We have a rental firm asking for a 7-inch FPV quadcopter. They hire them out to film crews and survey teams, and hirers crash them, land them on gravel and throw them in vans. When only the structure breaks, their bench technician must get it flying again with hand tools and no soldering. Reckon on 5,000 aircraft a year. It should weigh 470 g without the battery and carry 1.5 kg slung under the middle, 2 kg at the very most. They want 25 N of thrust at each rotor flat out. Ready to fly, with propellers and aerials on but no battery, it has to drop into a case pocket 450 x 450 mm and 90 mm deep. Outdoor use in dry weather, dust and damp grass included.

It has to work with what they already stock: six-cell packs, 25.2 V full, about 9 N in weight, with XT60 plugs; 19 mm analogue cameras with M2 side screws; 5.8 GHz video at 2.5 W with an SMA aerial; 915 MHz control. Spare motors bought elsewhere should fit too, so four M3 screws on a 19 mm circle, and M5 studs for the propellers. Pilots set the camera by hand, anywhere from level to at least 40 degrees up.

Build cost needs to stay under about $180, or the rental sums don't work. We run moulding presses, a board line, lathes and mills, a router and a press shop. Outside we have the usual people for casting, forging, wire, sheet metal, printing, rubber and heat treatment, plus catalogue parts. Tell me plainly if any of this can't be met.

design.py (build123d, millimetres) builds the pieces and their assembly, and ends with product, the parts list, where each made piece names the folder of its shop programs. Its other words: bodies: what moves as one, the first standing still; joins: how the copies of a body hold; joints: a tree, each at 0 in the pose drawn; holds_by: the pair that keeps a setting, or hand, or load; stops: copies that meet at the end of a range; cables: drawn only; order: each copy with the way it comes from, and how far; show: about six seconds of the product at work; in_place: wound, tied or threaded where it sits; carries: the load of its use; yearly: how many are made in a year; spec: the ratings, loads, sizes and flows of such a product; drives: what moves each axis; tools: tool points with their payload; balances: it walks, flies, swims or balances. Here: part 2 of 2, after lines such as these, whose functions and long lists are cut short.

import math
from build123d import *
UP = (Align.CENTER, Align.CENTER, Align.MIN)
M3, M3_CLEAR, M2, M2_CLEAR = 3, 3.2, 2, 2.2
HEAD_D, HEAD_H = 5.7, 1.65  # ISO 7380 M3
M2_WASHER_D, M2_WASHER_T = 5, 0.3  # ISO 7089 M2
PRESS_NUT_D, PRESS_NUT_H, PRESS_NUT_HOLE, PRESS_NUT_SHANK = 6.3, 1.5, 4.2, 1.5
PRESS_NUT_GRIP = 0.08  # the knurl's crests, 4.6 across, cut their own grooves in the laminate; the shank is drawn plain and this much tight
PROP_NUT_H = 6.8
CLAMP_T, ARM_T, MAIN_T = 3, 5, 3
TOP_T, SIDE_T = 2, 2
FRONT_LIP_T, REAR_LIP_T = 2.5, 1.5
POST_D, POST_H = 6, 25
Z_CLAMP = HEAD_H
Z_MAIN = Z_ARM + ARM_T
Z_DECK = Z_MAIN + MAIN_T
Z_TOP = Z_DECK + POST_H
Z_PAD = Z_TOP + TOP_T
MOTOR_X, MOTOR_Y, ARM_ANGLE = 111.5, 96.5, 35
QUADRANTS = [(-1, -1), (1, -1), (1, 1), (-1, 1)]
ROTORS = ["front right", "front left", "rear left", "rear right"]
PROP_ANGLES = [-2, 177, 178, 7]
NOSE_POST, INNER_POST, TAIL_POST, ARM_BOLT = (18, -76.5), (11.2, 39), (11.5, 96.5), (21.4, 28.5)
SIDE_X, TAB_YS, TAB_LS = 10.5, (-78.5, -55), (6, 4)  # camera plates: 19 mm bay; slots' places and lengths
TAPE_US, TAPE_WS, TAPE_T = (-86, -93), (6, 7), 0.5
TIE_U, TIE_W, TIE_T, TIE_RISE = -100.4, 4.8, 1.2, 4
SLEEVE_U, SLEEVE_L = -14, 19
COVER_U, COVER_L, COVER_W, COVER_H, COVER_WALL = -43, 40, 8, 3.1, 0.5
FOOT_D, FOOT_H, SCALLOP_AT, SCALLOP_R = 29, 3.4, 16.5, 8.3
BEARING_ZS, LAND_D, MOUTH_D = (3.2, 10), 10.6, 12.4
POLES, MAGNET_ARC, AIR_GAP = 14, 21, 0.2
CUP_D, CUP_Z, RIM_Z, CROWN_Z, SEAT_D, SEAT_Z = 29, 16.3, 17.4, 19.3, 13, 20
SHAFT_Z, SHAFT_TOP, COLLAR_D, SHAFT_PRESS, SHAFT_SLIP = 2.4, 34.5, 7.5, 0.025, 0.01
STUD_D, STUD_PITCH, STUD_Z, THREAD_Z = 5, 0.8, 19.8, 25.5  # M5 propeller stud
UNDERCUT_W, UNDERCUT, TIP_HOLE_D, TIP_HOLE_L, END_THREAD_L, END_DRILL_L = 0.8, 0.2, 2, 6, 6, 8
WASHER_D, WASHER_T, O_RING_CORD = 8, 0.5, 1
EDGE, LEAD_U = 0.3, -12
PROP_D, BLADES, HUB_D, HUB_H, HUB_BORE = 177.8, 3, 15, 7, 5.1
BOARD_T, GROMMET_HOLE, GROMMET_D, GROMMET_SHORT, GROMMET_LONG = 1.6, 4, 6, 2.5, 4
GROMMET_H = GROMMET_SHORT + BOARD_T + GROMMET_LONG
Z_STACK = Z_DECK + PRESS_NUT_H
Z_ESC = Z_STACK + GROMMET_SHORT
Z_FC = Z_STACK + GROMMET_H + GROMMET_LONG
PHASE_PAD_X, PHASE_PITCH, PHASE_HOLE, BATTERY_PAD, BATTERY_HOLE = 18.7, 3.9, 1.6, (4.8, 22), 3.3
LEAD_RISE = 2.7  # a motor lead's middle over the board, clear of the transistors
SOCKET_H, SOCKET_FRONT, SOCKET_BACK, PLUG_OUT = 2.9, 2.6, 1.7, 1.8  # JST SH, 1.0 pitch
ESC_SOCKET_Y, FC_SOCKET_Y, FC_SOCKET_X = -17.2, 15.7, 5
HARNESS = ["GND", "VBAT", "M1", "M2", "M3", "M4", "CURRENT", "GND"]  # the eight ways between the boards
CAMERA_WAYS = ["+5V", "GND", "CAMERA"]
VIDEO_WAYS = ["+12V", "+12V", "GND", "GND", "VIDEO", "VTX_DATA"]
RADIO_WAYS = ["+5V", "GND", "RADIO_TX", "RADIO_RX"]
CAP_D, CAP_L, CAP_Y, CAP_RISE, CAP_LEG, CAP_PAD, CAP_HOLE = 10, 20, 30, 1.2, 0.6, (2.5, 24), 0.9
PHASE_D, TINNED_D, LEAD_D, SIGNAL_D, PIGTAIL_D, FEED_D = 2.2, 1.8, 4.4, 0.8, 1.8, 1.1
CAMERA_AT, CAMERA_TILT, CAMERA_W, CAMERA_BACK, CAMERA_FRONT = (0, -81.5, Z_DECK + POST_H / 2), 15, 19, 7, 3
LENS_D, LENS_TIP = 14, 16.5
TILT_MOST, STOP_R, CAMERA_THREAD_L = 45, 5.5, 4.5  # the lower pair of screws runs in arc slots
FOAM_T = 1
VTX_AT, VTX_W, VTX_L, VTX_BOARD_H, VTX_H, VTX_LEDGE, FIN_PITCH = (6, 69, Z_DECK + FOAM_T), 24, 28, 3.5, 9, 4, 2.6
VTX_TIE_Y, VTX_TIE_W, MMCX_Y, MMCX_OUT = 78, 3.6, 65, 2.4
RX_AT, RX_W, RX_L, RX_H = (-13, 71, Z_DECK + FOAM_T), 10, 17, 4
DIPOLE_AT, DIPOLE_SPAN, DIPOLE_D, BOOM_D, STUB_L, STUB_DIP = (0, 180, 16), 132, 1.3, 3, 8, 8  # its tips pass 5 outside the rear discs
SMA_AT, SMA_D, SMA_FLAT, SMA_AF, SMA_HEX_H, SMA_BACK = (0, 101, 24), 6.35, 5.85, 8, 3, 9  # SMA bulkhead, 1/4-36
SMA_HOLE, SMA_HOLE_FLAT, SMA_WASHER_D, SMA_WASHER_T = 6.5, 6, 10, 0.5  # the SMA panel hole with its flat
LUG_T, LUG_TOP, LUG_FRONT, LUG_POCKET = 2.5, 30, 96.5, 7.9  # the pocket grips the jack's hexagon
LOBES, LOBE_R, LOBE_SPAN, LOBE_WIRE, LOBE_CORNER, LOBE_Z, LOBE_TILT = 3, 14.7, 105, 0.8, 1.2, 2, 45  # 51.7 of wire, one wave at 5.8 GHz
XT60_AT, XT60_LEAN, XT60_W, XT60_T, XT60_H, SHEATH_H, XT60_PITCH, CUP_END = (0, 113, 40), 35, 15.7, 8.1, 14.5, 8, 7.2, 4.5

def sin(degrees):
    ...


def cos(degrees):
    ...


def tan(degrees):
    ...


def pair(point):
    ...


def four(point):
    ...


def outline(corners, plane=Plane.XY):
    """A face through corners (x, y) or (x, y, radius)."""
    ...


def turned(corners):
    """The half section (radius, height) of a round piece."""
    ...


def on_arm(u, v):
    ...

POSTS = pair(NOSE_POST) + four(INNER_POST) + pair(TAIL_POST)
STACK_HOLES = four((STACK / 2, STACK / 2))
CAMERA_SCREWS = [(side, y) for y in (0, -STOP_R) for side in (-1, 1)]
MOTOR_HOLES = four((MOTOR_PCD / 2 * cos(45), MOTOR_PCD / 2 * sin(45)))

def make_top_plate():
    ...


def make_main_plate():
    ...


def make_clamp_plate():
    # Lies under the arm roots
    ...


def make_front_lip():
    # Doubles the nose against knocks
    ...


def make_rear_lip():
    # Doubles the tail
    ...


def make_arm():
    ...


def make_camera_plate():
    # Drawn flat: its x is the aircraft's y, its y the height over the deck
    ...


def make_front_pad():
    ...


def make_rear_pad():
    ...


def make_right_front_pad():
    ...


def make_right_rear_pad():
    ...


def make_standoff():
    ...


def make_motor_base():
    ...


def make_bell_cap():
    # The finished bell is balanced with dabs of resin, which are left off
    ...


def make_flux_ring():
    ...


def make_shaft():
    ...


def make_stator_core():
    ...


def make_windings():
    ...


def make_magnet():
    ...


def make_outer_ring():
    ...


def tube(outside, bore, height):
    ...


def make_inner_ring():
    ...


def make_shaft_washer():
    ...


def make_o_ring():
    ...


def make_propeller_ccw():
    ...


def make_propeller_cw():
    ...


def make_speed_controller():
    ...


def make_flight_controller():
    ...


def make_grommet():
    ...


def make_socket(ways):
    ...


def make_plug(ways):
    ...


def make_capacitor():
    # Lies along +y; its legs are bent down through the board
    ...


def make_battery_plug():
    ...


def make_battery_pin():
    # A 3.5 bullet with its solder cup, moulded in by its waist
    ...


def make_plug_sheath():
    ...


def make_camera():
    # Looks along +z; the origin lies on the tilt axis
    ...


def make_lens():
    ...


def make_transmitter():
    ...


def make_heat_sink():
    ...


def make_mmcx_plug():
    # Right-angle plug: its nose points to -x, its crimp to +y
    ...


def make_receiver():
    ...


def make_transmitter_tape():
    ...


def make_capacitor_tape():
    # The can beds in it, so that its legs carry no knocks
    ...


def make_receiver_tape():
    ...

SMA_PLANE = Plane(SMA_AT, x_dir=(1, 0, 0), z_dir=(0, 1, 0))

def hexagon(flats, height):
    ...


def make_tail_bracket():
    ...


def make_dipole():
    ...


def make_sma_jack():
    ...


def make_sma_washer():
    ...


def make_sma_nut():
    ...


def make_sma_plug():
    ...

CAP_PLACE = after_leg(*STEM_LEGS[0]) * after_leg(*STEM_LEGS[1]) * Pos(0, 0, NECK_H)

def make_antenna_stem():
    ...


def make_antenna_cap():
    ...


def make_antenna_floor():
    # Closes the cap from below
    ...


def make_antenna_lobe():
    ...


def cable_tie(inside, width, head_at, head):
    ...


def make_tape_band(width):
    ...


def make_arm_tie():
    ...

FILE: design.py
def make_transmitter_tie():
    half, low = VTX_W / 2, -FOAM_T - MAIN_T
    return cable_tie([(-half, low), (half, low), (half, VTX_H), (-half, VTX_H)], VTX_TIE_W, (3, VTX_H + 2.1), (5, 4))


def make_lead_sleeve():
    with BuildPart() as sleeve:
        with BuildSketch(Plane.YZ):
            with Locations((0, PHASE_D / 2 + 0.3)):
                SlotOverall(3 * PHASE_D + 0.8, PHASE_D + 0.6)
                SlotOverall(3 * PHASE_D + 0.3, PHASE_D + 0.1, mode=Mode.SUBTRACT)
        extrude(amount=-SLEEVE_L)
    return sleeve.part


def make_lead_cover():
    # A channel that keeps a bent blade off the leads
    with BuildPart() as cover:
        for wall, mode in ((0, Mode.ADD), (COVER_WALL, Mode.SUBTRACT)):
            half, top, radius = COVER_W / 2 - wall, COVER_H - wall, 1 - wall
            extrude(outline([(-half, 0), (half, 0), (half, top, radius), (-half, top, radius)], Plane.YZ), COVER_L, dir=(-1, 0, 0), mode=mode)
    return cover.part


def make_button_screw(length):
    with BuildPart() as screw:
        with BuildSketch(Plane.XZ):
            with BuildLine():
                Polyline((1.15, HEAD_H), (0, HEAD_H), (0, -length), (1.15, -length), (M3 / 2, 0.36 - length), (M3 / 2, 0), (HEAD_D / 2, 0), (HEAD_D / 2, 0.25))
                RadiusArc((HEAD_D / 2, 0.25), (1.15, HEAD_H), -3.2)
            make_face()
        revolve(axis=Axis.Z)
        extrude(hexagon(2, HEAD_H), -1.04, mode=Mode.SUBTRACT)
    return screw.part


def make_camera_screw():
    with BuildPart() as screw:
        revolve(turned([(0, -6), (0.76, -6), (M2 / 2, -5.76), (M2 / 2, 0), (1.9, 0), (1.9, 1.8), (1.75, 2), (0, 2)]), Axis.Z)
        extrude(hexagon(1.5, 2), -1.1, mode=Mode.SUBTRACT)
    return screw.part


def make_camera_washer():
    return tube(M2_WASHER_D, M2_CLEAR, M2_WASHER_T)


def make_press_nut():
    shank = (PRESS_NUT_HOLE + PRESS_NUT_GRIP) / 2
    with BuildPart() as nut:
        revolve(turned([(M3 / 2, -PRESS_NUT_SHANK), (shank - EDGE, -PRESS_NUT_SHANK), (shank, EDGE - PRESS_NUT_SHANK), (shank, 0), (PRESS_NUT_D / 2, 0), (PRESS_NUT_D / 2, PRESS_NUT_H), (M3 / 2, PRESS_NUT_H)]), Axis.Z)
    return nut.part


def make_stack_nut():
    with BuildPart() as nut:
        extrude(hexagon(5.5, 0), 2.4)
        revolve(turned([(M3 / 2, 0), (2.75, 0), (3.3, 0.42), (3.3, 1.98), (2.75, 2.4), (M3 / 2, 2.4)]), Axis.Z, mode=Mode.INTERSECT)
        revolve(turned([(M3 / 2, 2.4), (2.6, 2.4), (2.6, 3.6), (2.2, 4), (M3 / 2, 4)]), Axis.Z)  # holds the nylon ring
    return nut.part


def make_prop_nut():
    with BuildPart() as nut:
        extrude(hexagon(8, 0), 4.8)
        revolve(turned([(0, 0), (5.9, 0), (5.9, 1), (3.9, 1.9), (3.9, PROP_NUT_H, 1), (0, PROP_NUT_H)]), Axis.Z)
        Cylinder(STUD_D / 2, PROP_NUT_H, align=UP, mode=Mode.SUBTRACT)
    return nut.part


# ================================================================ Places

FLIP = Rot(180, 0, 0)
HEADINGS = [math.degrees(math.atan2(sy * sin(ARM_ANGLE), sx * cos(ARM_ANGLE))) for sx, sy in QUADRANTS]
STATORS = [Pos(x, y, Z_MAIN) * Rot(0, 0, heading) for (x, y), heading in zip(four((MOTOR_X, MOTOR_Y)), HEADINGS)]
BELLS = [Pos(x, y, Z_MAIN) * Rot(0, 0, angle) for (x, y), angle in zip(four((MOTOR_X, MOTOR_Y)), PROP_ANGLES)]
HANDS = [sx * sy for sx, sy in QUADRANTS]  # 1: anticlockwise from above; like hands stand on the diagonals, as flight needs
CAMERA = Pos(CAMERA_AT) * Rot(90 - CAMERA_TILT, 0, 0)
CAMERA_SEATS = [CAMERA * Pos(s * (SIDE_X + SIDE_T / 2), y, 0) * Rot(0, s * 90, 0) for s, y in CAMERA_SCREWS]
SMA = SMA_PLANE.location
CAP = SMA * CAP_PLACE
LOBE_PLACES = [CAP * Pos(0, 0, LOBE_Z) * Rot(0, 0, k * 360 / LOBES) * Rot(LOBE_TILT, 0, 0) for k in range(LOBES)]
XT60 = Pos(XT60_AT) * Rot(-XT60_LEAN, 0, 0)
MMCX = Pos(VTX_AT[0] + VTX_W / 2 + MMCX_OUT, MMCX_Y, VTX_AT[2] + VTX_BOARD_H / 2 + 0.2)
STACK_SOCKETS = [Pos(0, ESC_SOCKET_Y, Z_ESC + BOARD_T), Pos(0, -FC_SOCKET_Y, Z_FC) * Rot(0, 180, 0)]
CAMERA_SOCKET = Pos(0, -FC_SOCKET_Y, Z_FC + BOARD_T)
VIDEO_SOCKET, RADIO_SOCKET = (Pos(x, FC_SOCKET_Y, Z_FC + BOARD_T) * Rot(0, 0, 180) for x in (FC_SOCKET_X, -FC_SOCKET_X))

if __name__ == "__main__":
    arm, standoff, camera_plate, cover = make_arm(), make_standoff(), make_camera_plate(), make_lead_cover()
    base, core, windings, bell, ring, magnet, shaft = make_motor_base(), make_stator_core(), make_windings(), make_bell_cap(), make_flux_ring(), make_magnet(), make_shaft()
    outer_ring, inner_ring, o_ring, washer, prop_nut = make_outer_ring(), make_inner_ring(), make_o_ring(), make_shaft_washer(), make_prop_nut()
    ccw, cw, lobe, pin = make_propeller_ccw(), make_propeller_cw(), make_antenna_lobe(), make_battery_pin()
    press_nut, stack_nut, grommet, camera_screw = make_press_nut(), make_stack_nut(), make_grommet(), make_camera_screw()
    camera_washer, sleeve, arm_tie, tapes = make_camera_washer(), make_lead_sleeve(), make_arm_tie(), [make_tape_band(width) for width in TAPE_WS]
    sockets, plugs = ({len(ways): make(len(ways)) for ways in (CAMERA_WAYS, RADIO_WAYS, VIDEO_WAYS, HARNESS)} for make in (make_socket, make_plug))
    screws = {length: make_button_screw(length) for length in (5, 6, 8, 10, 14, 16, 25)}
    assembly = Compound(children=[
        Pos(0, 0, Z_MAIN) * make_main_plate(),  # Main plate-1
        Pos(0, 0, Z_CLAMP) * make_clamp_plate(),  # Clamp plate-1
        Pos(0, 0, Z_TOP) * make_top_plate(),  # Top plate-1
        Pos(0, 0, Z_MAIN - FRONT_LIP_T) * make_front_lip(),  # Front lip-1
        Pos(0, 0, Z_MAIN - REAR_LIP_T) * make_rear_lip(),  # Rear lip-1
        *[at * (Pos(0, 0, -ARM_T) if hand > 0 else FLIP) * arm for at, hand in zip(STATORS, HANDS)],  # Arm
        *[Pos(x - SIDE_T / 2, 0, Z_DECK) * Plane.YZ.location * camera_plate for x in (-SIDE_X, SIDE_X)],  # Camera plate
        Pos(0, 0, Z_PAD) * make_front_pad(),  # Front pad-1
        Pos(0, 0, Z_PAD) * make_right_front_pad(),  # Right front pad-1
        Pos(0, 0, Z_PAD) * make_rear_pad(),  # Rear pad-1
        Pos(0, 0, Z_PAD) * make_right_rear_pad(),  # Right rear pad-1
        *[Pos(x, y, Z_DECK) * standoff for x, y in POSTS],  # Standoff
        *[Pos(x, y, Z_DECK) * press_nut for x, y in four(ARM_BOLT) + STACK_HOLES],  # Press nut
        *[Pos(x, y, Z_PAD) * screws[6] for x, y in POSTS],  # Top screw
        *[Pos(x, y, Z_CLAMP) * FLIP * screws[14] for x, y in four(ARM_BOLT)],  # Arm screw
        *[Pos(x, y, Z_CLAMP) * FLIP * screws[16] for x, y in four(INNER_POST)],  # Root screw
        *[Pos(x, y, Z_MAIN - t) * FLIP * screws[10] for post, t in ((NOSE_POST, FRONT_LIP_T), (TAIL_POST, REAR_LIP_T)) for x, y in pair(post)],  # Lip screw
        *[at * base for at in STATORS],  # Motor base
        *[at * core for at in STATORS],  # Stator core
        *[at * windings for at in STATORS],  # Windings
        *[at * Pos(0, 0, z) * outer_ring for at in STATORS for z in BEARING_ZS],  # Bearing outer ring
        *[at * Pos(x, y, -ARM_T) * FLIP * screws[8] for at in STATORS for x, y in MOTOR_HOLES],  # Motor screw
        *[at * Pos(0, 0, z) * inner_ring for at in BELLS for z in BEARING_ZS],  # Bearing inner ring
        *[at * shaft for at in BELLS],  # Shaft
        *[at * bell for at in BELLS],  # Bell cap
        *[at * ring for at in BELLS],  # Flux ring
        *[at * Rot(0, 0, (k + 0.5) * 360 / POLES - MAGNET_ARC / 2) * magnet for at in BELLS for k in range(POLES)],  # Magnet
        *[at * Pos(0, 0, (SHAFT_Z + BEARING_ZS[0]) / 2) * o_ring for at in BELLS],  # O-ring
        *[at * Pos(0, 0, SHAFT_Z - WASHER_T) * washer for at in BELLS],  # Shaft washer
        *[at * Pos(0, 0, SHAFT_Z - WASHER_T) * FLIP * screws[5] for at in BELLS],  # Shaft screw
        *[at * Pos(0, 0, SEAT_Z) * ccw for at in BELLS[0::2]],  # Propeller CCW
        *[at * Pos(0, 0, SEAT_Z) * cw for at in BELLS[1::2]],  # Propeller CW
        *[at * Pos(0, 0, SEAT_Z + HUB_H) * prop_nut for at in BELLS],  # Propeller nut
        *[at * Pos(SLEEVE_U, 0, 0) * sleeve for at in STATORS],  # Lead sleeve
        *[at * Pos(COVER_U, 0, 0) * cover for at in STATORS],  # Lead cover
        *[at * Pos(TAPE_US[0], 0, 0) * tapes[0] for at in STATORS],  # Outer tape band
        *[at * Pos(TAPE_US[1], 0, 0) * tapes[1] for at in STATORS],  # Inner tape band
        *[at * Pos(TIE_U, 0, 0) * Rot(0, 0, 90 - 90 * hand) * arm_tie for at, hand in zip(STATORS, HANDS)],  # Arm tie
        *[Pos(x, y, Z_MAIN) * FLIP * screws[25] for x, y in STACK_HOLES],  # Stack screw
        *[at * Pos(x, y, 0) * grommet for at in (Pos(0, 0, Z_STACK), Pos(0, 0, Z_STACK + 2 * GROMMET_H) * FLIP) for x, y in STACK_HOLES],  # Grommet
        *[Pos(x, y, Z_STACK + 2 * GROMMET_H) * stack_nut for x, y in STACK_HOLES],  # Stack nut
        Pos(0, 0, Z_ESC) * make_speed_controller(),  # Speed controller-1
        Pos(0, 0, Z_FC) * make_flight_controller(),  # Flight controller-1
        *[at * sockets[8] for at in STACK_SOCKETS],  # Stack socket
        *[at * plugs[8] for at in STACK_SOCKETS],  # Stack plug
        CAMERA_SOCKET * sockets[3],  # Camera socket-1
        CAMERA_SOCKET * plugs[3],  # Camera plug-1
        VIDEO_SOCKET * sockets[6],  # Video socket-1
        VIDEO_SOCKET * plugs[6],  # Video plug-1
        RADIO_SOCKET * sockets[4],  # Signal socket-1
        RADIO_SOCKET * plugs[4],  # Signal plug-1
        Pos(0, CAP_Y, Z_ESC + BOARD_T + CAP_RISE) * make_capacitor(),  # Capacitor-1
        Pos(0, CAP_Y + CAP_L / 2, Z_DECK) * make_capacitor_tape(),  # Capacitor tape-1
        XT60 * make_battery_plug(),  # Battery plug-1
        XT60 * make_plug_sheath(),  # Plug sheath-1
        *[XT60 * Pos(x, y, 0) * pin for x, y in pair((XT60_PITCH / 2, 0))],  # Battery pin
        CAMERA * make_camera(),  # Camera-1
        CAMERA * Pos(0, 0, LENS_TIP - 1.2) * make_lens(),  # Lens-1
        *[at * camera_washer for at in CAMERA_SEATS],  # Camera washer
        *[at * Pos(0, 0, M2_WASHER_T) * camera_screw for at in CAMERA_SEATS],  # Camera screw
        Pos(VTX_AT) * Pos(0, 0, -FOAM_T) * make_transmitter_tape(),  # Transmitter tape-1
        Pos(VTX_AT) * make_transmitter(),  # Transmitter-1
        Pos(VTX_AT) * Pos(0, VTX_LEDGE / 2, VTX_BOARD_H) * make_heat_sink(),  # Heat sink-1
        Pos(VTX_AT[0], VTX_TIE_Y, VTX_AT[2]) * Rot(0, 0, -90) * make_transmitter_tie(),  # Transmitter tie-1
        MMCX * make_mmcx_plug(),  # Pigtail plug-1
        Pos(RX_AT) * Pos(0, 0, -FOAM_T) * make_receiver_tape(),  # Receiver tape-1
        Pos(RX_AT) * make_receiver(),  # Receiver-1
        Pos(0, 0, 0) * make_tail_bracket(),  # Tail bracket-1
        Pos(DIPOLE_AT) * make_dipole(),  # Dipole-1
        SMA * make_sma_jack(),  # Antenna jack-1
        SMA * Pos(0, 0, LUG_T / 2) * make_sma_washer(),  # Jack washer-1
        SMA * Pos(0, 0, LUG_T / 2 + SMA_WASHER_T) * make_sma_nut(),  # Jack nut-1
        SMA * make_sma_plug(),  # Antenna plug-1
        SMA * make_antenna_stem(),  # Antenna stem-1
        CAP * make_antenna_floor(),  # Antenna floor-1
        *[at * lobe for at in LOBE_PLACES],  # Antenna lobe
        CAP * make_antenna_cap(),  # Antenna cap-1
    ])


# ================================================================ Wiring

def cable(d, colour, corners, radius, last="frame"):
    """A cable along straight runs between the corners, bent to the radius at each."""
    p = [Vector(c) for c in corners]
    ways = [(b - a).normalized() for a, b in zip(p, p[1:])]
    through = [(p[0], ways[0])]
    for corner, a, b in zip(p[1:], ways, ways[1:]):
        reach = radius * tan(a.get_angle(b) / 2)
        if (corner - a * reach - through[-1][0]).dot(a) > 0.3:
            through.append((corner - a * reach, a))
        through.append((corner + b * reach, b))
    if (p[-1] - through[-1][0]).dot(ways[-1]) < 0.3:
        through.pop()
    through.append((p[-1], ways[-1]))
    bodies = ["frame"] * (len(through) - 1) + [last]
    return {"d": d, "finish": f"{colour} plastic", "through": [[body, [round(v, 2) for v in at], [round(v, 3) for v in way]] for body, (at, way) in zip(bodies, through)]}


def spot(place, *point):
    return (place * Pos(*point)).position


def plug_wire(socket, ways, way, out=0):
    """Where the wire of that way leaves its plug, or `out` further on."""
    return spot(socket, way - (ways + 1) / 2, -SOCKET_FRONT - PLUG_OUT - out, SOCKET_H / 2)


def phase_wire(sx, sy, k):
    v, flat, pad = (k - 1) * PHASE_D, Z_MAIN + PHASE_D / 2 + 0.3, Z_ESC + BOARD_T + LEAD_RISE
    x, z = [(10.4, pad), (8.2, pad), (9.3, pad + 2)][k]  # bundled inside the stack screw
    y = (2.5 - k) * PHASE_PITCH
    corners = [(*on_arm(LEAD_U, v), flat), (*on_arm(TIE_U + 1, v), flat), (*on_arm(-113, v + 2), Z_STACK + 2.6), (x, (24.5, 25, 28.5)[k], z), (x, y, z), (PHASE_PAD_X - 1, y, pad)]
    return cable(PHASE_D, "black", [(sx * a, sy * b, c) for a, b, c in corners], 3.3 * PHASE_D)


def tinned_end(sx, sy, k):
    y, z = sy * (2.5 - k) * PHASE_PITCH, Z_ESC + BOARD_T
    return cable(TINNED_D, "grey", [(sx * (PHASE_PAD_X - 1), y, z + LEAD_RISE), (sx * (PHASE_PAD_X + 1), y, z + TINNED_D / 3)], 0) | {"finish": "tin"}


def battery_lead(side, colour):
    x, y = BATTERY_PAD
    corners = [(side * x, y - 1, Z_ESC + BOARD_T + 1.8), (side * 4.2, 30, 26.5), (side * 2.3, 80, 29.5), spot(XT60, side * 2.6, 0, -6.5), spot(XT60, side * 3.3, 0, CUP_END)]
    return cable(LEAD_D, colour, corners, 3.3 * LEAD_D)


def harness_wire(way, colour):
    low, high = plug_wire(STACK_SOCKETS[0], 8, way), plug_wire(STACK_SOCKETS[1], 8, 9 - way)
    return cable(SIGNAL_D, colour, [low, (low.X, low.Y - 4, low.Z), (high.X, low.Y - 4, high.Z), high], (high.Z - low.Z) / 2)


def camera_wire(way, colour):
    start = plug_wire(CAMERA_SOCKET, len(CAMERA_WAYS), way)
    x = start.X
    return cable(SIGNAL_D, colour, [start, (x, -26, start.Z), (x - 5, -42, 33), (x + 3, -54, 27), spot(CAMERA, x, 4, -CAMERA_BACK - 9), spot(CAMERA, x, 4, -CAMERA_BACK)], 8, "camera")


def transmitter_wire(way, colour):
    start = plug_wire(VIDEO_SOCKET, len(VIDEO_WAYS), way)
    x, pad_y = start.X, VTX_AT[1] - VTX_L / 2 + VTX_LEDGE / 2
    return cable(SIGNAL_D, colour, [start, (x, 24, start.Z), (x, 32, 32), (x, 44, 32), (x + 6, 53, 27), (x + 6, pad_y, VTX_AT[2] + VTX_BOARD_H)], 5)


def receiver_wire(way, colour):
    start = plug_wire(RADIO_SOCKET, len(RADIO_WAYS), way)
    x, end = start.X, RX_AT[1] - RX_L / 2 + 3
    return cable(SIGNAL_D, colour, [start, (x, 24, start.Z), (x, 32, 32), (x, 48, 32), (x - 18, 60, 29), (RX_AT[0] + x + FC_SOCKET_X, end, 23), (RX_AT[0] + x + FC_SOCKET_X, end, RX_AT[2] + RX_H)], 3)


def pigtail():
    start, end = spot(MMCX, 0, 6, 0), spot(SMA, 0, 0, -SMA_BACK)
    turn = spot(SMA, 0, 0, -SMA_BACK - 6.5)
    return cable(PIGTAIL_D, "#9a6a55", [start, (start.X, turn.Y, start.Z), turn, end], 3.3 * PIGTAIL_D)


def dipole_feed():
    stub = Pos(DIPOLE_AT) * Rot(90 + STUB_DIP, 0, 0)
    x, y, z = RX_AT[0], RX_AT[1] + RX_L / 2, RX_AT[2] + RX_H / 2
    return cable(FEED_D, "black", [(x, y, z), (x, y + 4, z), (-4, 90, z - 1), (-4, 100, z - 1), spot(stub, 0, 0, STUB_L + 5), spot(stub, 0, 0, STUB_L)], 5)


# ================================================================ Product

def copies(name, first, last=None):
    return [f"{name}-{n}" for n in (range(first, last + 1) if last else range(1, first + 1))]


def made(folder, material, finish, **more):
    return {"folder": folder, "material": material, "finish": finish, **more}


def bought(name, material, finish, grams, **more):
    return {"bought": name, "material": material, "finish": finish, "grams": grams, **more}


def thread(male, d, pitch, start, end):
    return {"male": male, "d": d, "pitch": pitch, "from": start, "to": end}


def put(names, way=None, travel=20):
    names = [names] if isinstance(names, str) else names
    return {"put": names, "from": list(way), "travel": travel} if way else {"put": names}


def rotor_copies(n):
    prop = f"Propeller {'CCW' if HANDS[n - 1] > 0 else 'CW'}-{(n + 1) // 2}"
    return [f"{name}-{n}" for name in ("Shaft", "Bell cap", "Flux ring", "O-ring", "Shaft washer", "Shaft screw", "Propeller nut")] + [prop] + \
        copies("Bearing inner ring", 2 * n - 1, 2 * n) + copies("Magnet", POLES * (n - 1) + 1, POLES * n)


def motor_joins(n):
    return [[f"Stator core-{n}", f"Motor base-{n}", "glue"], [f"Shaft-{n}", f"Bell cap-{n}", "press"], [f"Flux ring-{n}", f"Bell cap-{n}", "glue"],
            *[[ring, f"Motor base-{n}", "glue"] for ring in copies("Bearing outer ring", 2 * n - 1, 2 * n)],
            *[[magnet, f"Flux ring-{n}", "glue"] for magnet in copies("Magnet", POLES * (n - 1) + 1, POLES * n)],
            *[[f"{name}-{n}", f"Arm-{n}", "glue"] for name in ("Lead cover", "Outer tape band", "Inner tape band")], [f"Arm tie-{n}", f"Arm-{n}", "tie"]]


def locked_threads():
    """Each screw that shakes, and what it screws into."""
    posts, nuts = copies("Standoff", 8), copies("Press nut", 8)
    return [*zip(copies("Shaft screw", 4), copies("Shaft", 4)), *zip(copies("Motor screw", 16), sorted(4 * copies("Motor base", 4))), *zip(copies("Top screw", 8), posts),
            *zip(copies("Root screw", 4), posts[2:6]), *zip(copies("Lip screw", 4), posts[:2] + posts[6:]), *zip(copies("Arm screw", 4) + copies("Stack screw", 4), nuts),
            *[(screw, "Camera-1") for screw in copies("Camera screw", 4)]]


def motor_steps(n):
    bearing = lambda k: [f"Bearing outer ring-{k}", f"Bearing inner ring-{k}"]
    return [{"group": f"bell {n}", "steps": [put(f"Bell cap-{n}"), put(f"Shaft-{n}", BELOW, 25), put(f"Flux ring-{n}", BELOW),
                                             *[put(copies("Magnet", POLES * (n - 1) + 1, POLES * n)[pole::2], BELOW) for pole in (0, 1)]]},  # north poles, then south
            {"group": f"motor {n}", "steps": [put(f"Motor base-{n}"), put(bearing(2 * n - 1), BELOW), put(bearing(2 * n), ABOVE), put([f"Stator core-{n}", f"Windings-{n}"], ABOVE),
                                              put(f"@bell {n}", ABOVE), put(f"O-ring-{n}", BELOW), put(f"Shaft washer-{n}", BELOW), put(f"Shaft screw-{n}", BELOW)]}]


ABOVE, BELOW, AHEAD, ASTERN = (0, 0, 1), (0, 0, -1), (0, -1, 0), (0, 1, 0)
SMA_OUT, CAP_UP = SMA_PLANE.z_dir, Plane(CAP).z_dir
LAMINATE = "phenolic laminate"
PADS = ["Front pad-1", "Right front pad-1", "Rear pad-1", "Right rear pad-1"]
OUTLETS, OUTLET_PLUGS = ([f"{name} {half}-1" for name in ("Camera", "Video", "Signal")] for half in ("socket", "plug"))
STATOR = "wound stator 2807 for a brushless outrunner motor, 12 slots, 1300 KV, 25.2 V, 20 A, 52 A peak, with three 18 AWG leads"
BEARING = "ball bearing MR126ZZ 6x12x4"
PLUG = "XT60H-M battery plug with sheath, 60 A, on 12 AWG leads"
CAMERA_UNIT = "FPV camera 19 mm, 1500 TVL, 5 V 0.6 W"
VTX_UNIT = "video transmitter 5.8 GHz 2.5 W with finned heat sink, 9 to 26 V, 11 W"
STEM_UNIT = "semi-rigid coaxial lead RG402 with SMA plug, 50 ohm"
TORQUE_PER_AMP, RATED_AMPS, PEAK_AMPS, TOP_RPM, TOP_THRUST = 0.0073, 20, 52, 21500, 25
spin = lambda turns: {f"{name} rotor": 360 * turns * hand for name, hand in zip(ROTORS, HANDS)}

product = {
    "name": "7-inch FPV quadcopter",
    "yearly": 5000,
    "pieces": {
        "Main plate": made("main_plate", LAMINATE, "#222324 plastic"),
        "Clamp plate": made("clamp_plate", LAMINATE, "#222324 plastic"),
        "Top plate": made("top_plate", LAMINATE, "#55585a plastic"),
        "Front lip": made("front_lip", LAMINATE, "#222324 plastic"),
        "Rear lip": made("rear_lip", LAMINATE, "#222324 plastic"),
        "Camera plate": made("camera_plate", LAMINATE, "#222324 plastic"),
        "Front pad": made("front_pad", "rubber EPDM", "black rubber"),
        "Rear pad": made("rear_pad", "rubber EPDM", "black rubber"),
        "Right front pad": made("right_front_pad", "rubber EPDM", "black rubber"),
        "Right rear pad": made("right_rear_pad", "rubber EPDM", "black rubber"),
        "Motor base": made("motor_base", "aluminium 7075-T6", "black anodised", threads=[thread(False, M3, 0.5, [x, y, 0], [x, y, FOOT_H]) for x, y in MOTOR_HOLES]),
        "Bell cap": made("bell_cap", "aluminium 7075-T6", "black anodised"),
        "Flux ring": made("flux_ring", "mild steel S235", "black paint"),
        "Shaft": made("shaft", "stainless steel 420", "stainless steel", threads=[thread(True, STUD_D, STUD_PITCH, [0, 0, SHAFT_TOP], [0, 0, THREAD_Z]),
                                                                                    thread(False, M3, 0.5, [0, 0, SHAFT_Z], [0, 0, SHAFT_Z + END_THREAD_L])]),
        "Propeller CCW": made("propeller_ccw", "PC", "black plastic"),
        "Propeller CW": made("propeller_cw", "PC", "black plastic"),
        "Speed controller": made("speed_controller", "FR4", "black plastic"),
        "Flight controller": made("flight_controller", "FR4", "black plastic"),
        "Tail bracket": made("tail_bracket", "TPU", "#2c2e30 plastic"),
        "Antenna cap": made("antenna_cap", "ABS", "black plastic"),
        "Antenna floor": made("antenna_floor", "ABS", "black plastic"),
        "Antenna lobe": made("antenna_lobe", "brass C260", "brass"),
        "Arm": bought("spare arm for Mark4 7 inch frames, 5 mm 3K carbon laminate", "carbon fibre", "#222324 plastic", 15.8),
        "Stator core": bought(STATOR, "electrical steel", "#2f4a38 paint", 9.5),
        "Windings": bought(STATOR, "copper", "copper", 11),
        "Magnet": bought("arc magnet N52H 7 x 5.4 x 1.1", "neodymium", "nickel", 0.32),
        "Bearing outer ring": bought(BEARING, "bearing steel 100Cr6", "steel", 1.2),
        "Bearing inner ring": bought(BEARING, "bearing steel 100Cr6", "steel", 0.5),
        "O-ring": {"bought": "ORING 6x1"},
        "Shaft washer": bought("brass shim washer 3.2 x 8 x 0.5", "brass", "brass", 0.2),
        "Propeller nut": bought("flanged nylon-insert lock nut M5, DIN 6926", "steel", "zinc steel", 1.9, threads=[thread(False, STUD_D, STUD_PITCH, [0, 0, 0], [0, 0, PROP_NUT_H])]),

        "Standoff": bought("aluminium round spacer M3 x 25, threaded, outside 6", "aluminium", "black anodised", 1.51, threads=[thread(False, M3, 0.5, [0, 0, 0], [0, 0, POST_H])]),
        "Press nut": bought("knurled press nut M3 for laminates, shank 4.6 x 1.5 for a 4.2 hole", "steel", "zinc steel", 0.37,
                            threads=[thread(False, M3, 0.5, [0, 0, PRESS_NUT_H], [0, 0, -PRESS_NUT_SHANK])]),
        "Top screw": {"bought": "ISO7380 M3x6", "finish": "stainless steel"},
        "Arm screw": {"bought": "ISO7380 M3x14", "finish": "blackened steel"},
        "Root screw": {"bought": "ISO7380 M3x16", "finish": "blackened steel"},
        "Lip screw": {"bought": "ISO7380 M3x10", "finish": "blackened steel"},
        "Motor screw": {"bought": "ISO7380 M3x8", "finish": "blackened steel"},
        "Shaft screw": {"bought": "ISO7380 M3x5", "finish": "blackened steel"},
        "Stack screw": {"bought": "ISO7380 M3x25", "finish": "blackened steel"},
        "Camera screw": {"bought": "ISO4762 M2x6", "finish": "blackened steel"},
        "Camera washer": {"bought": "ISO7089 M2", "finish": "blackened steel"},
        "Stack nut": {"bought": "ISO10511 M3", "finish": "blackened steel"},
        "Grommet": bought("silicone damping grommet M3 x 8.1 for a 4 mm hole", "silicone", "black rubber", 0.15),  # drawn without the nuts' light squeeze
        "Stack socket": bought("JST SH socket SM08B-SRSS-TB", "PA6", "white plastic", 0.2),
        "Stack plug": bought("JST SH keyed plug SHR-08V-S", "PA6", "white plastic", 0.1),
        "Camera socket": bought("JST SH socket SM03B-SRSS-TB", "PA6", "white plastic", 0.1),
        "Camera plug": bought("JST SH keyed plug SHR-03V-S", "PA6", "white plastic", 0.05),
        "Video socket": bought("JST SH socket SM06B-SRSS-TB", "PA6", "white plastic", 0.15),
        "Video plug": bought("JST SH keyed plug SHR-06V-S", "PA6", "white plastic", 0.08),
        "Signal socket": bought("JST SH socket SM04B-SRSS-TB", "PA6", "white plastic", 0.1),
        "Signal plug": bought("JST SH keyed plug SHR-04V-S", "PA6", "white plastic", 0.05),
        "Capacitor": bought("low-ESR electrolytic capacitor 1000 uF 35 V, 10 x 20, 5 mm pitch", "aluminium", "black plastic", 2.8),
        "Battery plug": bought(PLUG, "PA6", "#f2c21a plastic", 1.6),
        "Plug sheath": bought(PLUG, "PA6", "#26282a plastic", 0.8),
        "Battery pin": bought(PLUG, "brass", "gold", 0.45),
        "Camera": bought(CAMERA_UNIT, "ABS", "black plastic", 6, threads=[thread(False, M2, 0.4, [s * CAMERA_W / 2, y, 0], [s * (CAMERA_W / 2 - CAMERA_THREAD_L), y, 0]) for s, y in CAMERA_SCREWS]),
        "Lens": bought(CAMERA_UNIT, "glass", "#10161c plastic", 0.2),
        "Transmitter": bought(VTX_UNIT, "FR4", "black plastic", 5),
        "Heat sink": bought(VTX_UNIT, "aluminium", "#c8203a paint", 5.5),
        "Pigtail plug": bought("MMCX right-angle plug on RG178", "brass", "gold", 0.6),
        "Antenna jack": bought("SMA bulkhead jack on RG178", "brass", "gold", 2.5, threads=[thread(True, SMA_D, 25.4 / 36, [0, 0, 10 - LUG_T / 2], [0, 0, -LUG_T / 2])]),
        "Jack washer": bought("SMA flat washer 6.5 x 10 x 0.5", "brass", "gold", 0.2),
        "Jack nut": bought("SMA nut 1/4-36", "brass", "gold", 0.4, threads=[thread(False, SMA_D, 25.4 / 36, [0, 0, 0], [0, 0, 2])]),
        "Antenna plug": bought(STEM_UNIT, "brass", "nickel", 2.3, threads=[thread(False, SMA_D, 25.4 / 36, [0, 0, 4.5], [0, 0, 10 - LUG_T / 2])]),
        "Antenna stem": bought(STEM_UNIT, "copper", "black plastic", 5),  # sold straight; drawn bent, stripped and tinned as fitted
        "Receiver": bought("radio receiver 915 MHz in heat-shrink, 5 V 0.5 W", "FR4", "#1c2220 plastic", 1),
        "Dipole": bought("T dipole antenna 915 MHz on a 1.13 coaxial lead", "TPU", "black plastic", 2.5),
        "Transmitter tape": bought("double-sided foam tape 20 x 26 x 1", "foam", "black foam", 0.3),
        "Capacitor tape": bought("double-sided foam tape 8 x 16 x 2", "foam", "black foam", 0.1),
        "Receiver tape": bought("double-sided foam tape 9 x 15 x 1", "foam", "black foam", 0.1),
        "Lead sleeve": bought("heat-shrink sleeve 6 x 19", "rubber", "black rubber", 0.1),
        "Lead cover": bought("self-adhesive motor wire guard 8 x 3 x 40", "PVC", "black plastic", 0.35),
        "Outer tape band": bought("cloth tape 6 wide, three turns", "fabric", "#34373a fabric", 0.15),
        "Inner tape band": bought("cloth tape 7 wide, three turns", "fabric", "#2a2c2e fabric", 0.15),
        "Arm tie": bought("cable tie 4.8 x 200, nylon, 220 N", "PA6", "#2c2e30 plastic", 0.45, flexible=True),
        "Transmitter tie": bought("cable tie 3.6 x 140, nylon, 180 N", "PA6", "black plastic", 0.5, flexible=True),
    },
    "bodies": {"frame": [], **{name: rotor_copies(n) for n, name in enumerate(ROTORS, 1)}, "camera": ["Camera-1", "Lens-1", *copies("Camera screw", 4), *copies("Camera washer", 4)]},
    "joins": [
        *[[screw, into, "glue"] for screw, into in locked_threads()],
        *[join for n in range(1, 5) for join in motor_joins(n)],  # the glue is retaining compound, magnet epoxy, and the adhesive of covers and bands
        *[[nut, "Main plate-1", "press"] for nut in copies("Press nut", 8)],
        *[[pad, "Top plate-1", "glue"] for pad in PADS],  # their own adhesive backs
        *[[part, "Speed controller-1", "solder"] for part in ("Stack socket-1", "Capacitor-1")],
        *[[part, "Flight controller-1", "solder"] for part in ["Stack socket-2", *OUTLETS]],
        *[[plug, socket, "press"] for plug, socket in zip(copies("Stack plug", 2) + OUTLET_PLUGS, copies("Stack socket", 2) + OUTLETS)],  # friction locks that fingers undo
        *[[f"{unit} tape-1", other, "glue"] for unit in ("Transmitter", "Receiver", "Capacitor") for other in (f"{unit}-1", "Main plate-1")],
        ["Transmitter tie-1", "Heat sink-1", "tie"],
        ["Pigtail plug-1", "Transmitter-1", "press"],
        *[["Tail bracket-1", post, "press"] for post in copies("Standoff", 7, 8)], ["Dipole-1", "Tail bracket-1", "snap"],
        ["Antenna floor-1", "Antenna stem-1", "glue"], ["Antenna cap-1", "Antenna floor-1", "weld"],  # ultrasonic; the rim's energy director is left off
        *[[lobe, "Antenna stem-1", "solder"] for lobe in copies("Antenna lobe", LOBES)],
    ],
    "joints": [
        *[{"name": f"{name} rotor", "type": "hinge", "on": "frame", "moves": name, "at": [x, y, Z_MAIN + BEARING_ZS[1]], "axis": [0, 0, 1]} for name, (x, y) in zip(ROTORS, four((MOTOR_X, MOTOR_Y)))],
        {"name": "camera tilt", "type": "hinge", "on": "frame", "moves": "camera", "at": list(CAMERA_AT), "axis": [-1, 0, 0], "range": [-CAMERA_TILT, TILT_MOST - CAMERA_TILT],
         "holds_by": ["Camera washer-1", "Camera plate-1"]},  # slacken the four screws, tilt, and tighten them
    ],
    "stops": [{"joint": "camera tilt", "at": end - CAMERA_TILT, "between": ["Camera screw-3", "Camera plate-1"]} for end in (0, TILT_MOST)],
    "drives": [{"joint": f"{name} rotor", "by": [f"Stator core-{n}", f"Magnet-{POLES * n}"], "rated": round(TORQUE_PER_AMP * RATED_AMPS, 3), "peak": round(TORQUE_PER_AMP * PEAK_AMPS, 3),
                "speed": TOP_RPM * 6} for n, name in enumerate(ROTORS, 1)],
    "tools": [{"on": "Clamp plate-1", "at": [0, 0, Z_CLAMP], "payload_kg": 1.5}],  # slung under the middle
    # The six-cell pack is strapped on the pads; it and its two straps are left off
    "carries": [{"on": PADS, "newtons": 9}],
    "balances": True,
    # Rails and what they feed
    #   25.2 V: six-cell pack (not supplied), XT60, two 12 AWG leads, speed controller's pads, capacitor and suppressor; 40 A at rated load, 208 A for seconds, then cut back to 60 A by the flight controller
    #   Motors 1 to 4: one bridge of six transistors each (40 V, 1.4 milliohms), three 18 AWG leads each; 20 A rated, 52 A peak; no brakes or encoders
    #   10 V 0.1 A and 3.3 V 0.05 A: regulators on the speed controller, for its gate drivers and controllers; all three converters bear 60 V
    #   25.2 V 0.55 A (0.7 A on an empty pack): eight-way harness to the flight controller and its suppressor, with four motor commands and current sense
    #   12 V 0.9 A: converter on the flight controller, six-way lead (two ways a pole) to the transmitter, pigtail to the video antenna
    #   5 V 0.4 A: converter on the flight controller, three-way lead to the camera, four-way lead to the receiver with its dipole; 3.3 V from it for processor, gyro and overlay
    #   There is no fuse or stop button, since an open fuse would drop the aircraft: disarming by radio, loss of link or pulling the XT60 stops the motors
    #   The pilot sees the pack's voltage and current in the video, and lands at 21 V
    "cables": [
        *[part(sx, sy, k) for sx, sy in QUADRANTS for k in range(3) for part in (phase_wire, tinned_end)],
        battery_lead(1, "#d0202a"), battery_lead(-1, "black"),
        *[harness_wire(way, colour) for way, colour in enumerate(("black", "red", "white", "white", "white", "white", "yellow", "black"), 1)],
        *[camera_wire(way, colour) for way, colour in enumerate(("red", "black", "yellow"), 1)],
        *[transmitter_wire(way, colour) for way, colour in enumerate(("red", "red", "black", "black", "yellow", "green"), 1)],
        *[receiver_wire(way, colour) for way, colour in enumerate(("red", "black", "white", "yellow"), 1)],
        pigtail(), dipole_feed(),
    ],
    "order": [
        *[step for n in range(1, 5) for step in motor_steps(n)],
        {"group": "speed controller", "steps": [put("Speed controller-1"), put("Stack socket-1", ABOVE), put("Capacitor-1", ABOVE), put(copies("Grommet", 4), ABOVE)]},
        {"group": "flight controller", "steps": [put("Flight controller-1"), put("Stack socket-2", BELOW), put(OUTLETS, ABOVE), put(copies("Grommet", 5, 8), BELOW)]},
        {"group": "camera", "steps": [put(["Camera-1", "Lens-1"]), put("Camera plate-1", (-1, 0, 0)), put("Camera plate-2", (1, 0, 0)),
                                      *[put(copies(name, 4)[k::2], (side, 0, 0)) for name in ("Camera washer", "Camera screw") for k, side in enumerate((-1, 1))]]},
        {"group": "tail", "steps": [put("Tail bracket-1"), put("Antenna jack-1", -SMA_OUT), put("Jack washer-1", SMA_OUT), put("Jack nut-1", SMA_OUT), put("Dipole-1", BELOW)]},
        {"group": "antenna", "steps": [put(["Antenna stem-1", "Antenna plug-1"]), put("Antenna floor-1", CAP_UP), *[put(lobe, Plane(at * Rot(0, 0, LOBE_SPAN / 2)).x_dir) for lobe, at in zip(copies("Antenna lobe", LOBES), LOBE_PLACES)],
                                       put("Antenna cap-1", CAP_UP)]},
        put("Main plate-1"), put(copies("Press nut", 8), ABOVE), put(copies("Stack screw", 4), BELOW, 30),
        *[put(arm, BELOW) for arm in copies("Arm", 4)], put("Clamp plate-1", BELOW), put(copies("Arm screw", 4), BELOW),
        put(copies("Standoff", 8), ABOVE), put(copies("Root screw", 4), BELOW), put(["Front lip-1", "Rear lip-1"], BELOW), put(copies("Lip screw", 4), BELOW),
        *[put(f"@motor {n}", ABOVE) for n in range(1, 5)], put(copies("Motor screw", 16), BELOW), {"put": copies("Lead sleeve", 4), "in_place": "threaded"},
        put("Capacitor tape-1", ABOVE), put("@speed controller", ABOVE, 30), put(copies("Lead cover", 4), ABOVE),
        *[{"put": copies(name, 4), "in_place": how} for name, how in (("Outer tape band", "wound"), ("Inner tape band", "wound"), ("Arm tie", "tied"))],
        put("@flight controller", ABOVE), put(copies("Stack nut", 4), ABOVE), put(copies("Stack plug", 2), AHEAD, 5),
        put(["Transmitter tape-1", "Receiver tape-1"], ABOVE), put(["Transmitter-1", "Heat sink-1"], ABOVE), put("Receiver-1", ABOVE),
        {"put": ["Transmitter tie-1"], "in_place": "tied"}, put("@tail", ABOVE, 30), put("Pigtail plug-1", (1, 0, 0), 5), put("@antenna", SMA_OUT),
        put("@camera", ABOVE, 30), put(OUTLET_PLUGS[0], AHEAD, 5), put(OUTLET_PLUGS[1:], ASTERN, 5),
        put(["Battery plug-1", "Plug sheath-1", *copies("Battery pin", 2)], ABOVE),
        put("Top plate-1", ABOVE), put(copies("Top screw", 8), ABOVE), put(PADS, ABOVE),
        put(copies("Propeller CCW", 2) + copies("Propeller CW", 2), ABOVE), put(copies("Propeller nut", 4), ABOVE),
    ],
    "show": [
        {"move": {"camera tilt": TILT_MOST - CAMERA_TILT}, "seconds": 0.7},
        {"move": {"camera tilt": 0}, "seconds": 0.6},
        {"move": spin(1), "seconds": 1.2, "steady": True},
        {"move": spin(4), "seconds": 1.5, "steady": True},
        {"move": spin(12), "seconds": 2, "steady": True},
    ],
    "spec": {"grams": 470, "volts": 25.2, "mates": [["Motor base-1", "PCD 19"], ["Shaft-1", "M5"]],
             "loads": [{"on": f"Shaft-{n}", "newtons": TOP_THRUST, "way": list(ABOVE)} for n in range(1, 5)] + [{"on": "Clamp plate-1", "newtons": 20, "way": list(BELOW)}]},
}
